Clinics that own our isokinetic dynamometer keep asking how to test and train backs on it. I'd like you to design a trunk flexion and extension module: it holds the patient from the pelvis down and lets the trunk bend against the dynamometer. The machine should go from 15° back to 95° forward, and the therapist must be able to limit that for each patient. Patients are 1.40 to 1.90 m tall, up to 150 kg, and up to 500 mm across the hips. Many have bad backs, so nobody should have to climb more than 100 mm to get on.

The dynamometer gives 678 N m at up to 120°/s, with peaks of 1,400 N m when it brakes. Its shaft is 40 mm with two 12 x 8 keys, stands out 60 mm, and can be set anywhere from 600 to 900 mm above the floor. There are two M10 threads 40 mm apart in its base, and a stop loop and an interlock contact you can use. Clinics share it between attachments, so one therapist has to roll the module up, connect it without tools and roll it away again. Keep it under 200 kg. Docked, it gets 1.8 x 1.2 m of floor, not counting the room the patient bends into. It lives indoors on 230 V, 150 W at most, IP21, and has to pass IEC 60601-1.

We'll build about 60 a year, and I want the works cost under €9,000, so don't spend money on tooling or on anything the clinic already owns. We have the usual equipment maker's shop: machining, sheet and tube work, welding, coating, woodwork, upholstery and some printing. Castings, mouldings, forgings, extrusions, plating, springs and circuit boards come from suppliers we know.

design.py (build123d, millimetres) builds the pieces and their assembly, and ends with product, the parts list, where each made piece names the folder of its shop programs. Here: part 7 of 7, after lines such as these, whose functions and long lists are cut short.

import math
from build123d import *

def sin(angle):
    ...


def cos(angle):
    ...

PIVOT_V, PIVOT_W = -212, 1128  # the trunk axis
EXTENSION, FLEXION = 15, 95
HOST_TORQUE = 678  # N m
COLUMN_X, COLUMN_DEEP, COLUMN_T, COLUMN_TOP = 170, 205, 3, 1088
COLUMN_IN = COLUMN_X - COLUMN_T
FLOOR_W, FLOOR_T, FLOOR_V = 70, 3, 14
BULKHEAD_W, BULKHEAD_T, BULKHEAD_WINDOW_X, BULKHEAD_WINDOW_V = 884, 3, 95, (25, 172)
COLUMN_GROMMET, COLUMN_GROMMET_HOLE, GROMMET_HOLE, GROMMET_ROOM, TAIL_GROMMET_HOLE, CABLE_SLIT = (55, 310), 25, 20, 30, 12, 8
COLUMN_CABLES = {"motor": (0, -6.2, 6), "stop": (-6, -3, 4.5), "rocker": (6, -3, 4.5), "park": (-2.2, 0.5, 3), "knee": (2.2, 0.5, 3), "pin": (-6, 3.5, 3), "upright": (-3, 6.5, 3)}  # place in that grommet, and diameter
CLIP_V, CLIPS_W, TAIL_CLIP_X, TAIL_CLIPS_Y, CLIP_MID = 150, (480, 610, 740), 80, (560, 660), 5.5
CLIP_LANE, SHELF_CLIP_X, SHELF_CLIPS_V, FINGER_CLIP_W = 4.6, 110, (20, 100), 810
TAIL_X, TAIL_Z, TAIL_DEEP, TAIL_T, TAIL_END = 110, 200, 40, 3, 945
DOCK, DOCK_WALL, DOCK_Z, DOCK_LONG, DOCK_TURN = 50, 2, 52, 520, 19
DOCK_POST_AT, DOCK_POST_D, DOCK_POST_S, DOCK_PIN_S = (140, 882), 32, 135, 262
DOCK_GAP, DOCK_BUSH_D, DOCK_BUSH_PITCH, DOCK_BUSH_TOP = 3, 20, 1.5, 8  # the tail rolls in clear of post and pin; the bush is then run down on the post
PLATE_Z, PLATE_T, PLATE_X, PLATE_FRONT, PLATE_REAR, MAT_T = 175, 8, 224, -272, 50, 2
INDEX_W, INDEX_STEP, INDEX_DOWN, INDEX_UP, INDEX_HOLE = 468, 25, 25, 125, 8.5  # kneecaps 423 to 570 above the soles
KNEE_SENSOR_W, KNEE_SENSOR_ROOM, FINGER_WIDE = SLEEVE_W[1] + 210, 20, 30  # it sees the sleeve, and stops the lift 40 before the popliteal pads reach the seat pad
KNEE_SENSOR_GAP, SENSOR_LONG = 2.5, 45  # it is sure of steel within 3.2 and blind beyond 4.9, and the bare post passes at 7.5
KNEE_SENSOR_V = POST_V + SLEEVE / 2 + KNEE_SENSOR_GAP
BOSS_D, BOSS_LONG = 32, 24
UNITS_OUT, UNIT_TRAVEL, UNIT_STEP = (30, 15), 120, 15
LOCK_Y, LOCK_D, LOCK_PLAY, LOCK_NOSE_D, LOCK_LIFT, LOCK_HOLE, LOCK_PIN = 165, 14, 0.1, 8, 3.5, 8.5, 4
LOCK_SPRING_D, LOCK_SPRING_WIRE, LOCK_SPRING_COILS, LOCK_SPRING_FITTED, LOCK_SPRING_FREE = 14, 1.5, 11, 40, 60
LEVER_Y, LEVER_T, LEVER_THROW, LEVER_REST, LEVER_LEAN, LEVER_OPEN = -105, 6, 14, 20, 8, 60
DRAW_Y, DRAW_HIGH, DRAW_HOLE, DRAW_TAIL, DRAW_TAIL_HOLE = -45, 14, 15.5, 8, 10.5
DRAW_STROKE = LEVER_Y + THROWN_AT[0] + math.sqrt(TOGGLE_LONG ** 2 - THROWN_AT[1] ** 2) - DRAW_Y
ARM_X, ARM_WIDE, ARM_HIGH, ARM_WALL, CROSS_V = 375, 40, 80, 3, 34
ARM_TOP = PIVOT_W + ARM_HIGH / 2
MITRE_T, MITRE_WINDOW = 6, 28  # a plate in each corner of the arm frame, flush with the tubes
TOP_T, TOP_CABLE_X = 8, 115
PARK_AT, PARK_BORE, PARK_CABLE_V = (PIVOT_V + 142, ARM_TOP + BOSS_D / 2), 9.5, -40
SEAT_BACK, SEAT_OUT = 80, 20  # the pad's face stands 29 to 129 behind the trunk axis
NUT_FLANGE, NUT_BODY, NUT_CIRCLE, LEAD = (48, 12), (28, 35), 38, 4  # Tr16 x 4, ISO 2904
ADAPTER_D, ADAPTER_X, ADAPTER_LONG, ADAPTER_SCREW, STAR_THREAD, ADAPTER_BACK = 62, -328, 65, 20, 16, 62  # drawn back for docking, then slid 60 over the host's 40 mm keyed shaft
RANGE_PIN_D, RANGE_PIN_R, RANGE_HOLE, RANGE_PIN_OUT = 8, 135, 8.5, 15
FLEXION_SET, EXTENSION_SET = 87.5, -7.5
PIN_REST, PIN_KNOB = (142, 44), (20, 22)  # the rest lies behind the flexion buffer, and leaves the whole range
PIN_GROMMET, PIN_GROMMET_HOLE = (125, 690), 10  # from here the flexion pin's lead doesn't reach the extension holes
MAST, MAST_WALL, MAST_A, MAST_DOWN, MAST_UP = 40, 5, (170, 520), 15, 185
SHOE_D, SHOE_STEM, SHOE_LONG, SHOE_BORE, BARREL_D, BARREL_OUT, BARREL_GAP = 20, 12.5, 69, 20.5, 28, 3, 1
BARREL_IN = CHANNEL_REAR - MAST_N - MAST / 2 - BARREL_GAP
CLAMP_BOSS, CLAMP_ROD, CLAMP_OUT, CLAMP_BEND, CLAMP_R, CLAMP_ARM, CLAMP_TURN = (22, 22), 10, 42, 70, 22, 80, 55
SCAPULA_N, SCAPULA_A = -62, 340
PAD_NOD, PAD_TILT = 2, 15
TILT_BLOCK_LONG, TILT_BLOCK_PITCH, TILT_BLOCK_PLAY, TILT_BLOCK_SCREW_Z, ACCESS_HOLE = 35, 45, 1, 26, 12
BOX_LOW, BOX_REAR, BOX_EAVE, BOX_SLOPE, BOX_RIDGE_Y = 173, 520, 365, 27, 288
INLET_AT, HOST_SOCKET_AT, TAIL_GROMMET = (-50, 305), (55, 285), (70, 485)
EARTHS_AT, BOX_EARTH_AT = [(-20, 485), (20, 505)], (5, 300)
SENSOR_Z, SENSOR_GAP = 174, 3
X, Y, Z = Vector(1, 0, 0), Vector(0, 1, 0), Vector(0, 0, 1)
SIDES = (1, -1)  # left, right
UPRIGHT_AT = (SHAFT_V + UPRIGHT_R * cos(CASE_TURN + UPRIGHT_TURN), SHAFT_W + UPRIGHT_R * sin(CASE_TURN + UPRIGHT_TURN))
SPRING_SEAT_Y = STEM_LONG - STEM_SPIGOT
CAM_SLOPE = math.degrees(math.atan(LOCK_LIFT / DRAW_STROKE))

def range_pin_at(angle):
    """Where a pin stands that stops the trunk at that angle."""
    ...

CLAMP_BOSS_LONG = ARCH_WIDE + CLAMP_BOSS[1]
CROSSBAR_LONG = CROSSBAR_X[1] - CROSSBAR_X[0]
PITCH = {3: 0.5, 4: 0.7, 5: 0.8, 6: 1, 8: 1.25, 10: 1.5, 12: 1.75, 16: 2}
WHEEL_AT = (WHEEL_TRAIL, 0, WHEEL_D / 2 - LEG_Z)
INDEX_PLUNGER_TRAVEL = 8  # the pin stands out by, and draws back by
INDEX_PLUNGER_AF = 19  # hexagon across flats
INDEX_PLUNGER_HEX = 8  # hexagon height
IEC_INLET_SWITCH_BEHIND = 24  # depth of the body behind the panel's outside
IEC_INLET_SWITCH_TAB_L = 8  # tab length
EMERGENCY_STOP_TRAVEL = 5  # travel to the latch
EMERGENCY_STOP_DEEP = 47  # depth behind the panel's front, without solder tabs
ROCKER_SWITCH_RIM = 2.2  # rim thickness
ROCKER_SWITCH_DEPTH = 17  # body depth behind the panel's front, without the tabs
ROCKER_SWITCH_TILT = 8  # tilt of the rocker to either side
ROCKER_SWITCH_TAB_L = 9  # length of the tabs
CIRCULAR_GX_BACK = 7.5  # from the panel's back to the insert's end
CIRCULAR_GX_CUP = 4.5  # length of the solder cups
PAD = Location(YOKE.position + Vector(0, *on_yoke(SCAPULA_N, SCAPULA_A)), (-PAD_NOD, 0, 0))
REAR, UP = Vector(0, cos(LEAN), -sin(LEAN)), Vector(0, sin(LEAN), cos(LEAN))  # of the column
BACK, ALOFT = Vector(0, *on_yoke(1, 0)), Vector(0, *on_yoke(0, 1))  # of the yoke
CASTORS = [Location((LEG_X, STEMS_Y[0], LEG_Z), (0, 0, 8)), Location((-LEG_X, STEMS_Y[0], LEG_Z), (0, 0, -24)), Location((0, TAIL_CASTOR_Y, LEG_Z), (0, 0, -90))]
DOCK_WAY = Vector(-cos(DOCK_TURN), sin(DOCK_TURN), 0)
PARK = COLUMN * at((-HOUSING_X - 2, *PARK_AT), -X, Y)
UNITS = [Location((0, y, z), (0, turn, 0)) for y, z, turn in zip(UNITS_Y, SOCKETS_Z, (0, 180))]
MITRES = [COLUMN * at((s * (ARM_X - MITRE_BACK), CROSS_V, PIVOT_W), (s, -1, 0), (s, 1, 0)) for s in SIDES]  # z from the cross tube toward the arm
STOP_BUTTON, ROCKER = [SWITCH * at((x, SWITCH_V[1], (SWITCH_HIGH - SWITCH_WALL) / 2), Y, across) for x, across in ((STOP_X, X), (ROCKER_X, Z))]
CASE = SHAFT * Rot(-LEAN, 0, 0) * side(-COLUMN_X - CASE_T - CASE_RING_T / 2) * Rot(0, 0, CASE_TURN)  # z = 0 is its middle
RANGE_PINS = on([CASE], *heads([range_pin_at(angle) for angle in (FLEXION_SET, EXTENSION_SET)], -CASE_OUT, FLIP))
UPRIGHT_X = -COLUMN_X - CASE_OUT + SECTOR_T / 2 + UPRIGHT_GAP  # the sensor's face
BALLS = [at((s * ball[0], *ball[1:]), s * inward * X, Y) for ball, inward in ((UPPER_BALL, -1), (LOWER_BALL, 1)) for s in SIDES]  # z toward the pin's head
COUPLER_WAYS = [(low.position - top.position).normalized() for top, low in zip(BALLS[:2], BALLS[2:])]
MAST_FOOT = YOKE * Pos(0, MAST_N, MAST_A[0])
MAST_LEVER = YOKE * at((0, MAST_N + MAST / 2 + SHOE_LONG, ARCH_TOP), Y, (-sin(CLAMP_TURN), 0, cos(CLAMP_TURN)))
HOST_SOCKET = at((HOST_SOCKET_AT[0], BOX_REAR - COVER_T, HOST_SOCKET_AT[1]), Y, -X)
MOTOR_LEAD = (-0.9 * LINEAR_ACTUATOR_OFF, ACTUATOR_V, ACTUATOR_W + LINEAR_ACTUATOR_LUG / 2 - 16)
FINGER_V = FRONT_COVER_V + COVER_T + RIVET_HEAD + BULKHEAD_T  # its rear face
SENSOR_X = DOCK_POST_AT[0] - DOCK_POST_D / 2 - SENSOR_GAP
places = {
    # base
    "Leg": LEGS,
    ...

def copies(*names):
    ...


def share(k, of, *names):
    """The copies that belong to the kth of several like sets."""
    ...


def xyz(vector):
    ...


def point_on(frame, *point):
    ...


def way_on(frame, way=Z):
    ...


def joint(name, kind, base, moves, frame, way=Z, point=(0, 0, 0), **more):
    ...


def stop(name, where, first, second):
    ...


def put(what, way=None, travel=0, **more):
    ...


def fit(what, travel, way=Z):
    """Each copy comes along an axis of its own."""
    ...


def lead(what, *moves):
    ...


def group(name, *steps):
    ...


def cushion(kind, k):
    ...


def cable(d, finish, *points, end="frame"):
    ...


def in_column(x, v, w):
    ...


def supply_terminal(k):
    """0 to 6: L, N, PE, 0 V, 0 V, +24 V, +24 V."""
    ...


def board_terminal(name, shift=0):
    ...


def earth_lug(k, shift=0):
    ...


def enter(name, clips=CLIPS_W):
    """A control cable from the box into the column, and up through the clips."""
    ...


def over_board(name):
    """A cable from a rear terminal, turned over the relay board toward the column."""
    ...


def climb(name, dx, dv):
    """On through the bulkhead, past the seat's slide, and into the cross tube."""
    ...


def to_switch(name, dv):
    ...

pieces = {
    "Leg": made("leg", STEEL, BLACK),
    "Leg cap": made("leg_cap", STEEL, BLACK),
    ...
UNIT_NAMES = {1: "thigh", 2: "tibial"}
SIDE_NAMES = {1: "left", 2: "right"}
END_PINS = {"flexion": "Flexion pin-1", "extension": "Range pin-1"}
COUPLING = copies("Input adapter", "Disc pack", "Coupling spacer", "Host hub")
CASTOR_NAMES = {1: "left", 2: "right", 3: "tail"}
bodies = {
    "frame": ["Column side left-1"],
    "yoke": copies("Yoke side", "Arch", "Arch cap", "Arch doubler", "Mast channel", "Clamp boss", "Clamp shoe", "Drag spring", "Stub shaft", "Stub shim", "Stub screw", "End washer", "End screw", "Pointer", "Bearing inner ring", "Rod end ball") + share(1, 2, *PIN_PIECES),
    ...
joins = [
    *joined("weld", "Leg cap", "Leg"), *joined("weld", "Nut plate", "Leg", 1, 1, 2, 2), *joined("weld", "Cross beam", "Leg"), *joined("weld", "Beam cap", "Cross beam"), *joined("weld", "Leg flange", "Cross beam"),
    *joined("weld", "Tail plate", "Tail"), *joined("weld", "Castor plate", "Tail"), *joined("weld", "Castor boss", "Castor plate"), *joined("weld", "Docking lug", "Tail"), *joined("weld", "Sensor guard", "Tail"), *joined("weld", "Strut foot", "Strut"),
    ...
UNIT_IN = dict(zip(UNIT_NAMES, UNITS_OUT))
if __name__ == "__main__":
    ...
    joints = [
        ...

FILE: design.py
        # Half a turn leaves the mast to the drag spring; its stops hold even with the lever taken out.
        joint("mast lever", "screw", "yoke", "mast lever", MAST_LEVER, range=[0, round(360 * (BARREL_GAP + BARREL_IN + CLAMP_BOSS_LONG - SHOE_LONG) / PITCH[CLAMP_ROD])], pitch=PITCH[CLAMP_ROD], comes_out=True),
        joint("mast", "slide", "yoke", "mast", MAST_FOOT, range=[-MAST_DOWN, MAST_UP], after={"mast lever": 180}, holds_by=["Clamp shoe-1", "Mast-1"]),
        joint("pad tilt", "hinge", "mast", "chest restraint", PAD, X, range=[-PAD_TILT, 0], holds_by="load"),
        *[one for k, name in CASTOR_NAMES.items() for one in (
            joint(f"{name} castor swivel", "hinge", "frame", f"{name} castor fork", CASTORS[k - 1]),
            joint(f"{name} castor wheel", "hinge", f"{name} castor fork", f"{name} castor wheel", CASTORS[k - 1], Y, WHEEL_AT))],
        joint("stop button", "slide", "frame", "stop button", STOP_BUTTON, -Z, range=[0, EMERGENCY_STOP_TRAVEL]),
        joint("lift rocker", "hinge", "frame", "lift rocker", ROCKER, Y, (0, 0, ROCKER_SWITCH_RIM / 2), range=[-ROCKER_SWITCH_TILT, ROCKER_SWITCH_TILT]),
    ]

    def leg_steps(k):
        s, (front, rear) = SIDES[k - 1], share(k, 3, "Nut plate")
        return (group(f"leg {k}", put(f"Leg-{k}"), put(front, -Y, 95), put(rear, Y, 70), fit(share(k, 2, "Leg cap"), 20), put(f"Cross beam-{k}", Z, 20), fit(f"Beam cap-{k}", 20), put(f"Leg flange-{k}", -s * X, 20))
                + put(f"@leg {k}", s * X, 30) + fit(share(k, 2, "Leg bolt"), 70))

    def rail_screw_steps(k):
        screws, (low, high) = share(k, 2, "Rail screw"), share(k, 2, "Rail block")
        return put(screws[:4], -SIDES[k - 1] * X, 35, aside={low: xyz(UP * 130)}) + put(screws[4:8], -SIDES[k - 1] * X, 35, aside={high: xyz(UP * 130)}) + fit(screws[8:], 35)

    def castor_steps(k):
        return put(share(k, 3, "Castor head", "Castor fork", "Castor wheel"), -Z, 35)

    def foot_steps(foot, nut, travel):
        return group(foot.lower(), put(foot), put(nut, Z, travel)) + put(f"@{foot.lower()}", -Z, 35)

    def unit_steps(k, sockets):
        """The stem meets its socket with the draw bar pushed in, so that the bolt is drawn."""
        frame, name = UNITS[k - 1], UNIT_NAMES[k]
        across, (near, far), (first, second) = Vector(way_on(frame, X)), share(k, 2, "Toggle link"), share(k, 2, "Clamp arm")
        lever = group(f"{name} lever", put(f"Clamp lever-{k}"), fit(f"Throw pin-{k}", 20), fit(f"Lever grip-{k}", 90))
        drawn = {copy: way_on(frame, -Z * LOCK_LIFT) for copy in share(k, 2, "Lock bolt", "Bolt pin")} | {f"Draw bar-{k}": way_on(frame, Y * DRAW_STROKE)}
        return group(f"slide with {name} unit", put(f"Pad bar-{k}"), put(f"Pad stem-{k}", Y, 20), put(f"Stem nose-{k}", Y, 20), fit(share(k, 2, "Knee plate"), 20), put(f"Lock spring-{k}", -Y, 245), put(f"Draw bar-{k}", -Y, 260),
                     fit(f"Lock bolt-{k}", 30), fit(f"Bolt pin-{k}", 25), put(f"@{sockets}", Y, 250, aside=drawn), fit(f"Draw pin-{k}", 20), put(near, across, 15),
                     lever, put(f"@{name} lever", -across, 30), put(far, -across, 15), put(first, across, 40), put(second, -across, 40), fit(share(k, 2, "Clamp arm screw"), 18), fit(f"Lever pivot-{k}", 40), fit(f"Lever nut-{k}", 15),
                     cushion("knee", 2 * k - 1), cushion("knee", 2 * k), fit(share(k, 2, "Knee bar screw"), 30), fit(share(k, 2, "Knee screw"), 20))

    def coupler_steps(k):
        ends = [group(f"{end.lower()} {k}", put(share(k, 2, end, f"{end} ball")), fit(f"{end} nut-{k}", 45, -Z)) + put(f"@{end.lower()} {k}", s * COUPLER_WAYS[k - 1], 35) for end, s in (("Rod end", -1), ("Fine rod end", 1))]
        return group(f"coupler {k}", put(f"Coupler-{k}"), *ends) + put(f"@coupler {k}", Vector(0, -1, -1), 80)

    def crossbar_steps(k):
        (inner, middle, outer), s = share(k, 2, "Tilt block"), SIDES[k - 1]
        return (group(f"crossbar {k}", put(f"Crossbar-{k}"), put(f"Strap lug-{k}", way_on(PAD, -Y), 20), put(inner, -s * X, 45), put(middle, s * X, 45 + TILT_BLOCK_PITCH), put(outer, s * X, 45), fit(share(k, 2, "Tilt block screw"), 25))
                + put(f"@crossbar {k}", s * X, CROSSBAR_LONG + 10))

    def strap_steps(k):
        return put(share(k, 3, "Buckle", "Buckle lever"), SIDES[k - 1] * X, 20) + put(f"Chest strap {SIDE_NAMES[k]}", in_place="threaded") + put(f"Strap stitching-{k}", in_place="threaded")

    # The screws of the stub shafts, arm lugs, tie bar, rails, blocks and gibs, the stop screws and all set screws go in with medium thread locker.
    # Pulled up with 150 N on its greased thread, the mast lever presses 9 kN: the mast then holds 4.5 kN, three times the user's push along it.
    order = sum([
        # column
        put("Column side left"), put("Rail bar-1", -X, 60), put("Column floor", -X, 60), put("Actuator rib", -UP, 90), put("Bulkhead", -X, 60),
        group("right wall", put("Column side right"), put("Rail bar-2", X, 60)), put("@right wall", -X, 70), put("Shaft plate", REAR, 20), put("Strut cheek", REAR, 20),
        *[leg_steps(k) for k in SIDE_NAMES],
        # cross shaft
        group("cross shaft", put("Cross shaft"), *[put(share(k, 2, "Pillow block", "Pillow block outer ring", "Pillow block inner ring"), SIDES[k - 1] * X, 240) for k in SIDE_NAMES],
              group("left crank", put("Crank hub"), put("Crank arm-1", X, 25)), put("@left crank", X, 125), put("Cross pin-1", Z, 65), fit("Grub screw", 15)),
        lead("@cross shaft", REAR * 25, UP * 70, REAR * 150), fit("Pillow bolt", 55), *[lead(share(k, 2, "Pillow nut"), -REAR * 30, -SIDES[k - 1] * X * 70, -REAR * 250) for k in SIDE_NAMES],
        group("stop case", put("Inner stop cheek"), put("Stop ring", -X, 20), put("End buffer", -X, 20)), put("@stop case", -X, 90),
        group("right crank", put("Input hub"), put("Crank arm-2", -X, 25), put("Stop sector", X, 50)), put("@right crank", -X, 100), put("Cross pin-2", Z, 65),
        put("Stop cheek", way_on(CASE, X), 100), fit("Case bolt", 45), lead("Case nut", X * 60, -REAR * 250), *[lead(name, X * 60, -REAR * 250) for name in ("Upright sensor", "Upright sensor nut")],
        fit("Pin grommet", 15), fit("Flexion pin", 25), fit("Range pin", 25), fit("Shaft key", 15), put(COUPLING, -X, 80), fit("Adapter screw", 20),
        # tail and wheels
        group("tail", put("Tail"), put("Tail plate", -Y, 20), put("Castor plate", -Z, 50), put("Castor boss", -Z, 50), put("Docking lug", X, 20), put("Sensor guard", X, 20), fit("Box rivet nut", 15), fit(copies("Earth stud")[:2], 45, -Z), fit(copies("Cable clip")[4:6], 45)), put("@tail", REAR, 30), fit(copies("Tail bolt")[:4], 35), *[lead(copies("Tail nut")[2 * k - 2:2 * k], -REAR * 25, -SIDES[k - 1] * X * 70, -REAR * 250) for k in SIDE_NAMES],
        group("strut", put("Strut"), put("Strut foot", -Z, 20), put("Strut sleeve", way_on(places["Strut"][0]), 45), fit("Strut plug", 20)), put("@strut", Vector(0, 1, 0.2), 120), fit(copies("Tail bolt")[4:], 35), fit(copies("Tail nut")[4:], 25), fit("Strut bolt", 90), fit("Strut nut", 30),
        *[castor_steps(k) for k in CASTOR_NAMES], *[foot_steps(f"Levelling foot-{k}", f"Foot nut-{k}", 45) for k in SIDE_NAMES],
        # lift
        fit("Front rivet nut", 15), fit("Height scale", 10), fit("Torque scale", 10), lead(copies("Cable clip")[:3], -X * 70, -REAR * 200), lead(copies("Cable clip")[9:], X * 70, -REAR * 200),
        lead("Cable clip-4", UP * 20, -REAR * 200), lead(copies("Cable clip")[6:8], -UP * 45, -X * 60, -REAR * 200), fit("Cable clip-9", 20),
        *[lead(share(k, 2, "Rail", "Rail block"), -SIDES[k - 1] * X * 60, -REAR * 200) for k in SIDE_NAMES],
        *[rail_screw_steps(k) for k in SIDE_NAMES],
        lead(copies("Actuator housing", "Actuator motor", "Actuator rod"), UP * 35, -REAR * 60, X * 40, -REAR * 100), fit("Actuator pin-1", 50), fit("Actuator nut-1", 20),
        group("carriage", put("Carriage cheek-1"), put("Lift bar", -X, 20), put("Carriage tube", -X, 20), put("Plate bar", -X, 20), put("Carriage cheek-2", -X, 20), put("Post", UP, 20), put("Post cap", UP, 20),
              fit("Post stop", 15), fit("Post boss", 20), put("Scale pointer", X, 20)),
        lead("@carriage", UP * 30, -REAR * 55, -UP * 30, -REAR * 120), fit("Block screw", 20), lead("Actuator pin-2", REAR * 50, REAR * 150), lead("Actuator nut-2", -REAR * 20, X * 60, -REAR * 200),
        put("Front cover", UP, 900), fit("Front cover screw", 15), *[lead(name, REAR * 140, X * 60, -UP * 100, REAR * 200) for name in ("Knee sensor", "Knee sensor nut")],
        group("footplate", put("Footplate"), fit("Heel cup", 10), fit("Heel cup screw", 25), fit("Footplate bumper", 15)), put("@footplate", -Y, 340), fit("Footplate screw", 25), fit("Foot mat", 10),
        # popliteal slide
        group("popliteal slide", put("Popliteal plate"), put("Popliteal sleeve", REAR, 20), put("Plunger boss-1", X, 20), fit("Sleeve boss", 20), put("Socket", -Y, 20), put("Plate rib", -REAR, 40), put("Slide pointer", REAR, 20), fit("Sleeve liner", 35), cushion("popliteal", 1), cushion("popliteal", 2), fit("Popliteal screw", 25), cushion("spacer", 1), cushion("spacer", 2)),
        unit_steps(1, "popliteal slide"), unit_steps(2, f"slide with {UNIT_NAMES[1]} unit"),
        put(f"@slide with {UNIT_NAMES[2]} unit", UP, 340), put("Tie bar", UP, 40), fit("Post screw", 35), fit("Tie screw", 30), put(copies("Plunger body", "Plunger pin"), X, 45),
        put(copies("Gas spring tube", "Gas spring tube stud", "Gas spring rod", "Gas spring rod stud"), -X, 15),
        # arm frame and seat
        group("arm frame", put("Arm cross tube"), put("Nut strip-1", REAR, 20), put("Nut strip-2", -X, 240), fit("Mitre plate", 20), put("Pivot arm", -REAR, 60), put("Pivot housing", -REAR, 60), put("Top plate", -UP, 20), put("Arm lug", -UP, 70), put("Switch plate", UP, 20), put("Plunger boss-2", UP, 20), fit("Tube grommet", 20), fit("Arm grommet", 15), fit("Top rivet nut", 15),
              *[group(f"seat guide {k}", put(f"Seat guide-{k}"), fit(share(k, 2, "Rod bush"), 30, -Z)) + put(f"@seat guide {k}", -UP, 20) for k in SIDE_NAMES], fit("Guide screw", 60),
              group("thrust block", put("Thrust block"), fit("Thrust bush", 25)), group("lead screw", put(["Lead screw-1", "Lead nut-1"]), put("Seat bridge", REAR, 180), fit("Lead nut screw", 25), put("@thrust block", REAR, 100)),
              put("@lead screw", -UP, 60), fit("Thrust block screw", 30)),
        put("@arm frame", UP, 220), lead(copies("Lug shim")[::2], REAR * 45, UP * 110), put(copies("Lug shim")[1::2], UP, 110), fit("Lug screw", 20), put("Top cover", UP, 90), fit("Top cover screw", 15),
        group("seat", put("Seat plate"), put("Seat rod", REAR, 20), fit("Seat rod screw", 25), put("Seat housing", REAR, 170), cushion("seat", 1), fit("Seat screw", 22)), put("@seat", -REAR, 190), fit("Bridge screw", 30),
        # yoke
        *[put(share(k, 2, "Bearing outer ring", "Bearing inner ring"), SIDES[k - 1] * X, 50) for k in SIDE_NAMES],
        group("yoke", put("Arch"), fit("Arch cap", 20), put("Yoke side-1", X, 20), put("Yoke side-2", -X, 20), fit("Arch doubler", 10), put("Clamp boss", BACK, 85), put("Mast channel", -BACK, 20)),
        put("@yoke", Z, 150), fit("Stub shim", 10, -Z), fit("Stub shaft", 70, -Z), fit("Stub screw", 25), fit("Pointer", 15), fit("End washer", 20), fit("End screw", 30), fit("Pivot cap", 15), fit("Pivot cap screw", 20), put(copies("Parking plunger body", "Parking plunger pin"), -X, 45),
        # couplers
        *[coupler_steps(k) for k in SIDE_NAMES], put("Ball spacer", Vector(0, -1, 0), 50), fit("Crank pin", 65), fit("Crank washer", 25), fit("Crank nut", 25),
        # electrics and covers
        put(copies("Power supply", "Supply terminal cover"), Z, 40), fit("Supply washer", 10), fit("Supply screw", 10), fit("Standoff", 15), put("Relay board", Z, 20), fit("Board screw", 30), fit(copies("Earth lug")[:2], 15), fit(copies("Earth nut")[:2], 15), put("Tail grommet", Z, 15), fit("Rear rivet nut", 15),
        put("Sensor nut-2", -X, 15), put("Dock sensor", X, 55), put("Sensor nut-1", X, 20),
        group("lower rear cover", put("Lower rear cover"), put("Column grommet", REAR, 10)), put("@lower rear cover", REAR, 15), put("Upper rear cover", REAR, 45), fit("Rear cover screw", 15),
        put("Handwheel", REAR, 55), fit("Handwheel pin", 35),
        group("switch box", put("Switch box"), put(copies("Stop button body", "Stop button head"), REAR, 20), lead("Stop button nut", -REAR * 15, -UP * 60), lead("Stop button contacts", -REAR * 3, -UP * 60), put(copies("Lift switch", "Lift switch rocker"), REAR, 35)),
        put("@switch box", UP, 20), fit("Switch box screw", 20),
        group("box", put("Box roof"), put("Box side-1", X, 20), put("Box side-2", -X, 20), fit("Hatch rivet nut", 15), fit("Earth stud-3", 15, -Z), fit("Earth lug-3", 15), fit("Earth nut-3", 15), put(copies("Mains inlet", "Mains rocker"), Y, 40), fit("Inlet screw", 15), fit("Inlet nut", 12),
              put(copies("Host socket shell", "Host socket insert", "Host socket pins"), -Y, 20), put("Host socket nut", Y, 15), fit("Box seal", 15), fit("Hatch gasket", 15)),
        lead("@box", Y * 3, UP * 120, X * 260), fit("Box screw", 15), fit("Box hatch", 15), fit("Hatch screw", 20),
        # mast and chest restraint
        fit("Drag spring", 120, -Z), fit("Clamp shoe", 120, -Z),
        group("mast", put("Mast"), put("Scapular web", -BACK, 20), group("scapular hub", put("Scapular hub"), put("Tilt stop", X, 70)), put("@scapular hub", -BACK, 40), fit("Mast gib", 10), fit("Gib screw", 15), fit("Mast plug", 15), fit("Mast stop-2", 12)),
        put("@mast", ALOFT, 360), fit("Mast stop-1", 12),
        fit("Mast lever", 30), fit("Ball knob", 20), put("Scapular shaft", X, 360), fit("Hub screw", 15), *[crossbar_steps(k) for k in SIDE_NAMES], fit("Shaft plug", 18),
        group("scapular pad", cushion("scapular", 1), fit("Strike plate", 10)), put("@scapular pad", way_on(PAD, -Y), 15), fit("Scapular screw", 70),
        fit("Tongue", 10), fit("Tongue screw", 18),
        group("chest bar", put("Chest bar-1"), put("Chest bar-2", -X, 20), put("Chest ear-1", X, 20), put("Chest ear-2", -X, 20), put("Grip post", way_on(PAD, Z), 20), fit("Chest grip", 105), fit("Chest sleeve", 25), cushion("chest", 1), cushion("chest", 2), fit("Chest screw", 35),
              put("Chest cap-1", X, 10), put("Chest cap-2", -X, 10), fit("Strap keeper", 10), fit("Keeper screw", 15), *[strap_steps(k) for k in SIDE_NAMES]),
        put("@chest bar", way_on(PAD, -Y), 120),
        group("belt", put(share(3, 3, "Buckle", "Buckle lever")), fit("Belt keeper", 10), put("Pelvic belt", in_place="threaded"), put("Strap stitching-3", in_place="threaded"), fit("Belt foam", 15), fit("Belt cover", 15)),
        put("@belt", REAR, 15), fit("Belt screw", 20),
        # docking bar
        group("docking bar", put("Docking bar"), put("Nut plate-5", -DOCK_WAY, 85), put("Nut plate-6", DOCK_WAY, 85), put("Docking post", Z, 20), put("Docking pin", Z, 20), fit("Docking pin screw", 70), fit("Docking bar plug", 20),
              *[foot_steps(f"Docking foot-{k}", f"Foot nut-{k + 2}", 45) for k in (1, 2)]),
        put("@docking bar", Y, 150), fit("Docking bush", 20), fit("Docking screw", 40),
    ], [])

    # Rails: mains 230 V, 1.7 A, from the inlet, which has a switch pole and a T3.15 A fuse in each lead, to the medical supply; 24 V, 6.5 A, from the supply to the relay board, behind a 5 A fuse.
    # Earth: the inlet's wire has a stud of its own on the tail; the supply and the box are bonded to a second one.
    # Lift motor, 24 V, 4 A at full load: relays K1 and K2 (8 A at 30 V DC) reverse it, over a 2 x 1 mm2 cable from J2, with a suppressor across it; its end switches, soft start and overload cut-out are inside it.
    # The lift runs only while the rocker, on J6, is held: the rocker also closes the main relay K3, so two contacts in series open when it is let go.
    # The rocker is fed through the flexion pin's break contact, on J9, and the upright sensor, on J10: the lift runs only with that pin drawn and the trunk upright, and a service lamp under the hatch shows it.
    # Knee sensor, on J8: it is fed by the rocker's "up" line, and breaks it before the popliteal pads reach the seat pad. Both sensors take 10 mA, and switch 35 to 50.
    # Stop button, on J3: one break contact takes the supply from all three coils; the other lies in the host's stop loop, with the dock sensor, on J5, the parking plunger's sensor, on J7, and the flexion pin's make contact, on J9.
    # Host socket, on J4: that loop, and the host's contact that lets the lift run only while the trunk axis stands.
    # The trunk axis is driven, braked and measured by the host dynamometer, through the coupling.
    INLET_TABS = BOX_REAR - IEC_INLET_SWITCH_BEHIND - IEC_INLET_SWITCH_TAB_L
    PIN_LEAD = Vector(*range_pin_at(FLEXION_SET)).normalized().rotate(Axis.X, 180)  # it leaves the knob away from the cross shaft
    cables = [
        cable(2.2, "brown plastic", ((INLET_AT[0] + 4, INLET_TABS, INLET_AT[1] + 17.5), -Y), ((-18, 468, TAIL_Z + 87), -Z), (supply_terminal(0) + Vector(0, 28, 20), -Z), (supply_terminal(0) + Y * 10, -Y), (supply_terminal(0), -Y)),
        cable(2.2, "blue plastic", ((INLET_AT[0] - 4, INLET_TABS, INLET_AT[1] + 17.5), -Y), ((-40, 462, TAIL_Z + 87), -Z), (supply_terminal(1) + Vector(0, 28, 20), -Z), (supply_terminal(1) + Y * 10, -Y), (supply_terminal(1), -Y)),
        cable(2.2, "green plastic", ((INLET_AT[0], INLET_TABS, INLET_AT[1] - 11.5), -Y), ((INLET_AT[0] - 5, 474, TAIL_Z + 75), -Z), ((INLET_AT[0] - 10, EARTHS_AT[0][1], TAIL_Z + 22), -Z), (earth_lug(0), X)),
        cable(2.2, "green plastic", (earth_lug(1, 1.2), -X), ((-9, 492, TAIL_Z + 8), -Y), (supply_terminal(2) + Y * 10, -Y), (supply_terminal(2), -Y)),
        cable(2.2, "green plastic", (earth_lug(1, -1.2), -X), ((-68, 508, TAIL_Z + 10), -X), ((-86, 508, TAIL_Z + 30), Z), ((-68, 510, TAIL_Z + 52), X), ((-14, 513, TAIL_Z + 56), X), (earth_lug(2), Z)),
        *[cable(2.4, finish, (supply_terminal(k), Y), (supply_terminal(k) + Y * 10, Y), ((-30, y, z), X), ((12, y, z), X), (board_terminal("supply", shift) + Y * 12, -Y), (board_terminal("supply", shift), -Y))
          for k, finish, y, z, shift in ((3, "black plastic", 482, TAIL_Z + 31, -2.5), (5, "red plastic", 490, TAIL_Z + 37, 2.5))],
        cable(6, "black rubber", (board_terminal("motor"), -Y), ((38, 296, TAIL_Z + 43), (0.3, -1, 1.5)), *[(in_column(COLUMN_GROMMET[0], COLUMN_DEEP + end, COLUMN_GROMMET[1] + COLUMN_CABLES["motor"][1]), -REAR) for end in (8, -8)],
              (in_column(20, 160, 240), -UP), (in_column(-30, 155, 130), -UP), (in_column(MOTOR_LEAD[0], 110, FLOOR_W + CLIP_MID), -REAR), (in_column(MOTOR_LEAD[0], 64, FLOOR_W + CLIP_MID), -REAR), (in_column(*MOTOR_LEAD), UP)),
        cable(4.5, "grey rubber", *to_switch("stop", -3), (point_on(STOP_BUTTON, 5, 0, -EMERGENCY_STOP_DEEP), REAR)),
        cable(4.5, "grey rubber", *to_switch("rocker", 3), (point_on(ROCKER, 0, 5.5, -ROCKER_SWITCH_DEPTH - ROCKER_SWITCH_TAB_L), REAR)),
        cable(3, "black rubber", *over_board("park"), *climb("park", -4.5, 0),
              *[(in_column(x, CROSS_V, PIVOT_W), -X) for x in (TOP_CABLE_X - 50, 45 - ARM_X)], (point_on(MITRES[1], 0, 0, MITRE_T / 2), way_on(MITRES[1])), (in_column(-ARM_X, 0, PIVOT_W), -REAR), *[(in_column(-ARM_X, PARK_CABLE_V, w), UP) for w in (ARM_TOP - 8, ARM_TOP + 2)],
              (point_on(PARK, INDEX_PLUNGER_AF / 2 / cos(30), 0, BOSS_LONG + INDEX_PLUNGER_HEX / 2), -REAR)),
        cable(3, "black rubber", (board_terminal("knee"), -Y), *enter("knee"), (in_column(SHELF_CLIP_X + 15, CLIP_V - 5, BULKHEAD_W - 50), UP),
              *[(in_column(SHELF_CLIP_X, v + end, BULKHEAD_W - BULKHEAD_T - CLIP_MID), -REAR) for v in SHELF_CLIPS_V[::-1] for end in (10, -10)], (in_column(50, -25, BULKHEAD_W - 12), -X),
              *[(in_column(0, FINGER_V + CLIP_MID, FINGER_CLIP_W + end), -UP) for end in (10, -10)], (in_column(0, 4, KNEE_SENSOR_W + 16), -UP), (in_column(0, KNEE_SENSOR_V + SENSOR_LONG, KNEE_SENSOR_W), -REAR)),
        cable(3, "black rubber", (board_terminal("upright"), -Y), *enter("upright"), *[(in_column(10 - BULKHEAD_WINDOW_X, CLIP_V, w), UP) for w in (BULKHEAD_W - 40, BULKHEAD_W)], (in_column(UPRIGHT_X + SENSOR_LONG, *UPRIGHT_AT), -X)),
        cable(3, "black rubber", *over_board("pin"), *enter("pin", CLIPS_W[:2]), (in_column(20 - COLUMN_IN, PIN_GROMMET[0] + 5, PIN_GROMMET[1] - 20), UP), *[(in_column(x, *PIN_GROMMET), -X) for x in (5 - COLUMN_IN, -COLUMN_X - 4)],
              (in_column(-COLUMN_X - 26, 185, PIN_GROMMET[1] - 45), REAR), (point_on(RANGE_PINS[0], *PIN_LEAD * PIN_KNOB[0] / 2 + Z * PIN_KNOB[1] / 3), way_on(RANGE_PINS[0], -PIN_LEAD)), end="flexion pin"),
        cable(2, "black rubber", ((DOCK_POST_AT[0] + 11, DOCK_POST_AT[1], TAIL_Z + DOCK_BUSH_TOP + 2), X), ((DOCK_POST_AT[0] + 48, DOCK_POST_AT[1], TAIL_Z - 35), -Z),  # the docking screw's retaining cord
              ((DOCK_POST_AT[0] + DOCK_POST_D / 2, DOCK_POST_AT[1], DOCK_Z + DOCK + 12), -X)),
        cable(5, "grey rubber", (board_terminal("host"), Y), ((82, 462, TAIL_Z + 45), Z), ((88, 435, TAIL_Z + 95), (0, -0.3, 1)), ((66, 425, TAIL_Z + 120), -X), ((52, 462, TAIL_Z + 95), (0, 1, -0.7)),
              (point_on(HOST_SOCKET, 0, 0, -CIRCULAR_GX_BACK - CIRCULAR_GX_CUP), Y)),
        cable(4, "black rubber", (board_terminal("sensor"), Y), ((58, 462, TAIL_Z + 25), (0.4, 1, 0)), ((*TAIL_GROMMET, TAIL_Z + 4), -Z), ((*TAIL_GROMMET, TAIL_Z - 8), -Z), ((75, 510, SENSOR_Z), Y),
              *[((TAIL_CLIP_X, y + end, TAIL_Z - TAIL_T - CLIP_MID), Y) for y in TAIL_CLIPS_Y for end in (-10, 10)], ((88, 740, SENSOR_Z), Y), ((48, 855, SENSOR_Z), Y), ((SENSOR_X - SENSOR_LONG, DOCK_POST_AT[1], SENSOR_Z), X)),
    ]

    product = {
        "name": "Trunk flexion and extension module",
        "yearly": 60,
        "part_of": "isokinetic dynamometer system",
        "pieces": pieces,
        "bodies": bodies,
        "joins": joins,
        "joints": joints,
        "stops": [
            stop("trunk", FLEXION, "Stop sector-1", "End buffer-1"), stop("trunk", -EXTENSION, "Stop sector-1", "End buffer-2"),
            stop("adapter", ADAPTER_BACK, "Input adapter-1", "Input hub-1"), *[stop(f"{name} pin", 0, pin, "Stop cheek-1") for name, pin in END_PINS.items()],
            stop("popliteal", -INDEX_DOWN, "Sleeve liner-1", "Post stop-1"), stop("popliteal", INDEX_UP, "Sleeve liner-2", "Tie bar-1"),
            *[stop(name, -UNIT_IN[k], f"Pad bar-{k}", f"Socket-{k}") for k, name in UNIT_NAMES.items()],
            *[stop(f"{name} lever", 0, f"Toggle link-{2 * k}", f"Lever pivot-{k}") for k, name in UNIT_NAMES.items()],
            *[stop(f"{name} lever", LEVER_OPEN, f"Draw bar-{k}", f"Bolt pin-{k}") for k, name in UNIT_NAMES.items()],
            stop("seat", -SEAT_BACK, "Lead nut-1", "Lead screw-1"), stop("seat", SEAT_OUT, "Seat bridge-1", "Seat guide-1"),
            stop("mast", MAST_UP, "Mast stop-1", "Clamp boss-1"), stop("mast", -MAST_DOWN, "Mast stop-2", "Clamp boss-1"),
            *[stop("pad tilt", end, "Strike plate-1", "Tilt stop-1") for end in (-PAD_TILT, 0)],
        ],
        "loops": [
            *[{"between": [f"{name} coupler", "cross shaft"], "at": xyz(BALLS[k + 1].position), "axis": xyz(X)} for k, name in SIDE_NAMES.items()],
            *[{"between": [f"{name} toggle", f"{name} draw bar"], "at": point_on(UNITS[k - 1], 0, DRAW_Y, 0), "axis": xyz(X)} for k, name in UNIT_NAMES.items()],
            *[{"between": [f"{name} draw bar", f"{name} bolt"], "type": "slot", "at": point_on(UNITS[k - 1], 0, LOCK_Y, LOCK_LIFT / 2), "axis": xyz(X), "along": way_on(UNITS[k - 1], Vector(0, cos(CAM_SLOPE), sin(CAM_SLOPE)))}
              for k, name in UNIT_NAMES.items()],
        ],
        "springs": [{"copy": f"Lock spring-{k}", "from": [f"{name} draw bar", point_on(UNITS[k - 1], 0, SPRING_SEAT_Y - LOCK_SPRING_FITTED, 0)], "to": [f"{name} unit", point_on(UNITS[k - 1], 0, SPRING_SEAT_Y, 0)]} for k, name in UNIT_NAMES.items()],
        "couples": [{"follows": "seat", "drive": "handwheel", "ratio": LEAD / 360, "between": ["Lead nut-1", "Lead screw-1"], "unit": True}],
        "drives": [{"joint": "lift", "by": ["Actuator housing-1", "Actuator rod-1"], "rated": 6000, "peak": 6000, "speed": 5}],
        "tools": [{"on": "Footplate-1", "at": [0, -130, PLATE_Z + PLATE_T], "payload_kg": 150}],
        "cables": cables,
        "order": order,

        "show": [
            {"move": {"flexion pin": RANGE_PIN_OUT, "parking pin": INDEX_PLUNGER_TRAVEL}, "seconds": 0.3},  # the lift runs with the flexion pin drawn
            {"move": {"lift": 120, "handwheel": -3600}, "seconds": 0.8},
            {"move": {"lift": -80, "index pin": INDEX_PLUNGER_TRAVEL, "mast lever": 180, "thigh lever": LEVER_OPEN, "tibial lever": LEVER_OPEN}, "seconds": 0.9},
            {"move": {"popliteal": 75, "mast": 45, "thigh": 2 * UNIT_STEP, "tibial": 2 * UNIT_STEP}, "seconds": 0.7},
            {"move": {"index pin": 0, "mast lever": 0, "thigh lever": 0, "tibial lever": 0, "flexion pin": 0}, "seconds": 0.3},
            {"move": {"trunk": FLEXION_SET}, "seconds": 1.2},  # the host runs between the two pins
            {"move": {"trunk": EXTENSION_SET}, "seconds": 1.3},
            {"move": {"trunk": 0}, "seconds": 0.5},
        ],
        "carries": [{"on": ["Footplate-1"], "newtons": 3800}],  # a user of 150 kg, bent level, who pushes against the host's full torque
        "spec": {
            "grams": 172000,
            "volts": 230,
            "ip": 21,  # for indoors: the box keeps out fingers and what drips or runs down it, and drains at its foot
            "watts": 150,
            "loads": [  # the host's full torque, against the user's back and against the thighs
                *[{"on": copy, "newtons": round(1000 * HOST_TORQUE / SCAPULA_A / 2), "way": xyz(BACK)} for copy in copies("Crossbar")],
                {"on": "Pad bar-1", "newtons": 2200, "way": xyz(-Y)},
            ],
        },
    }
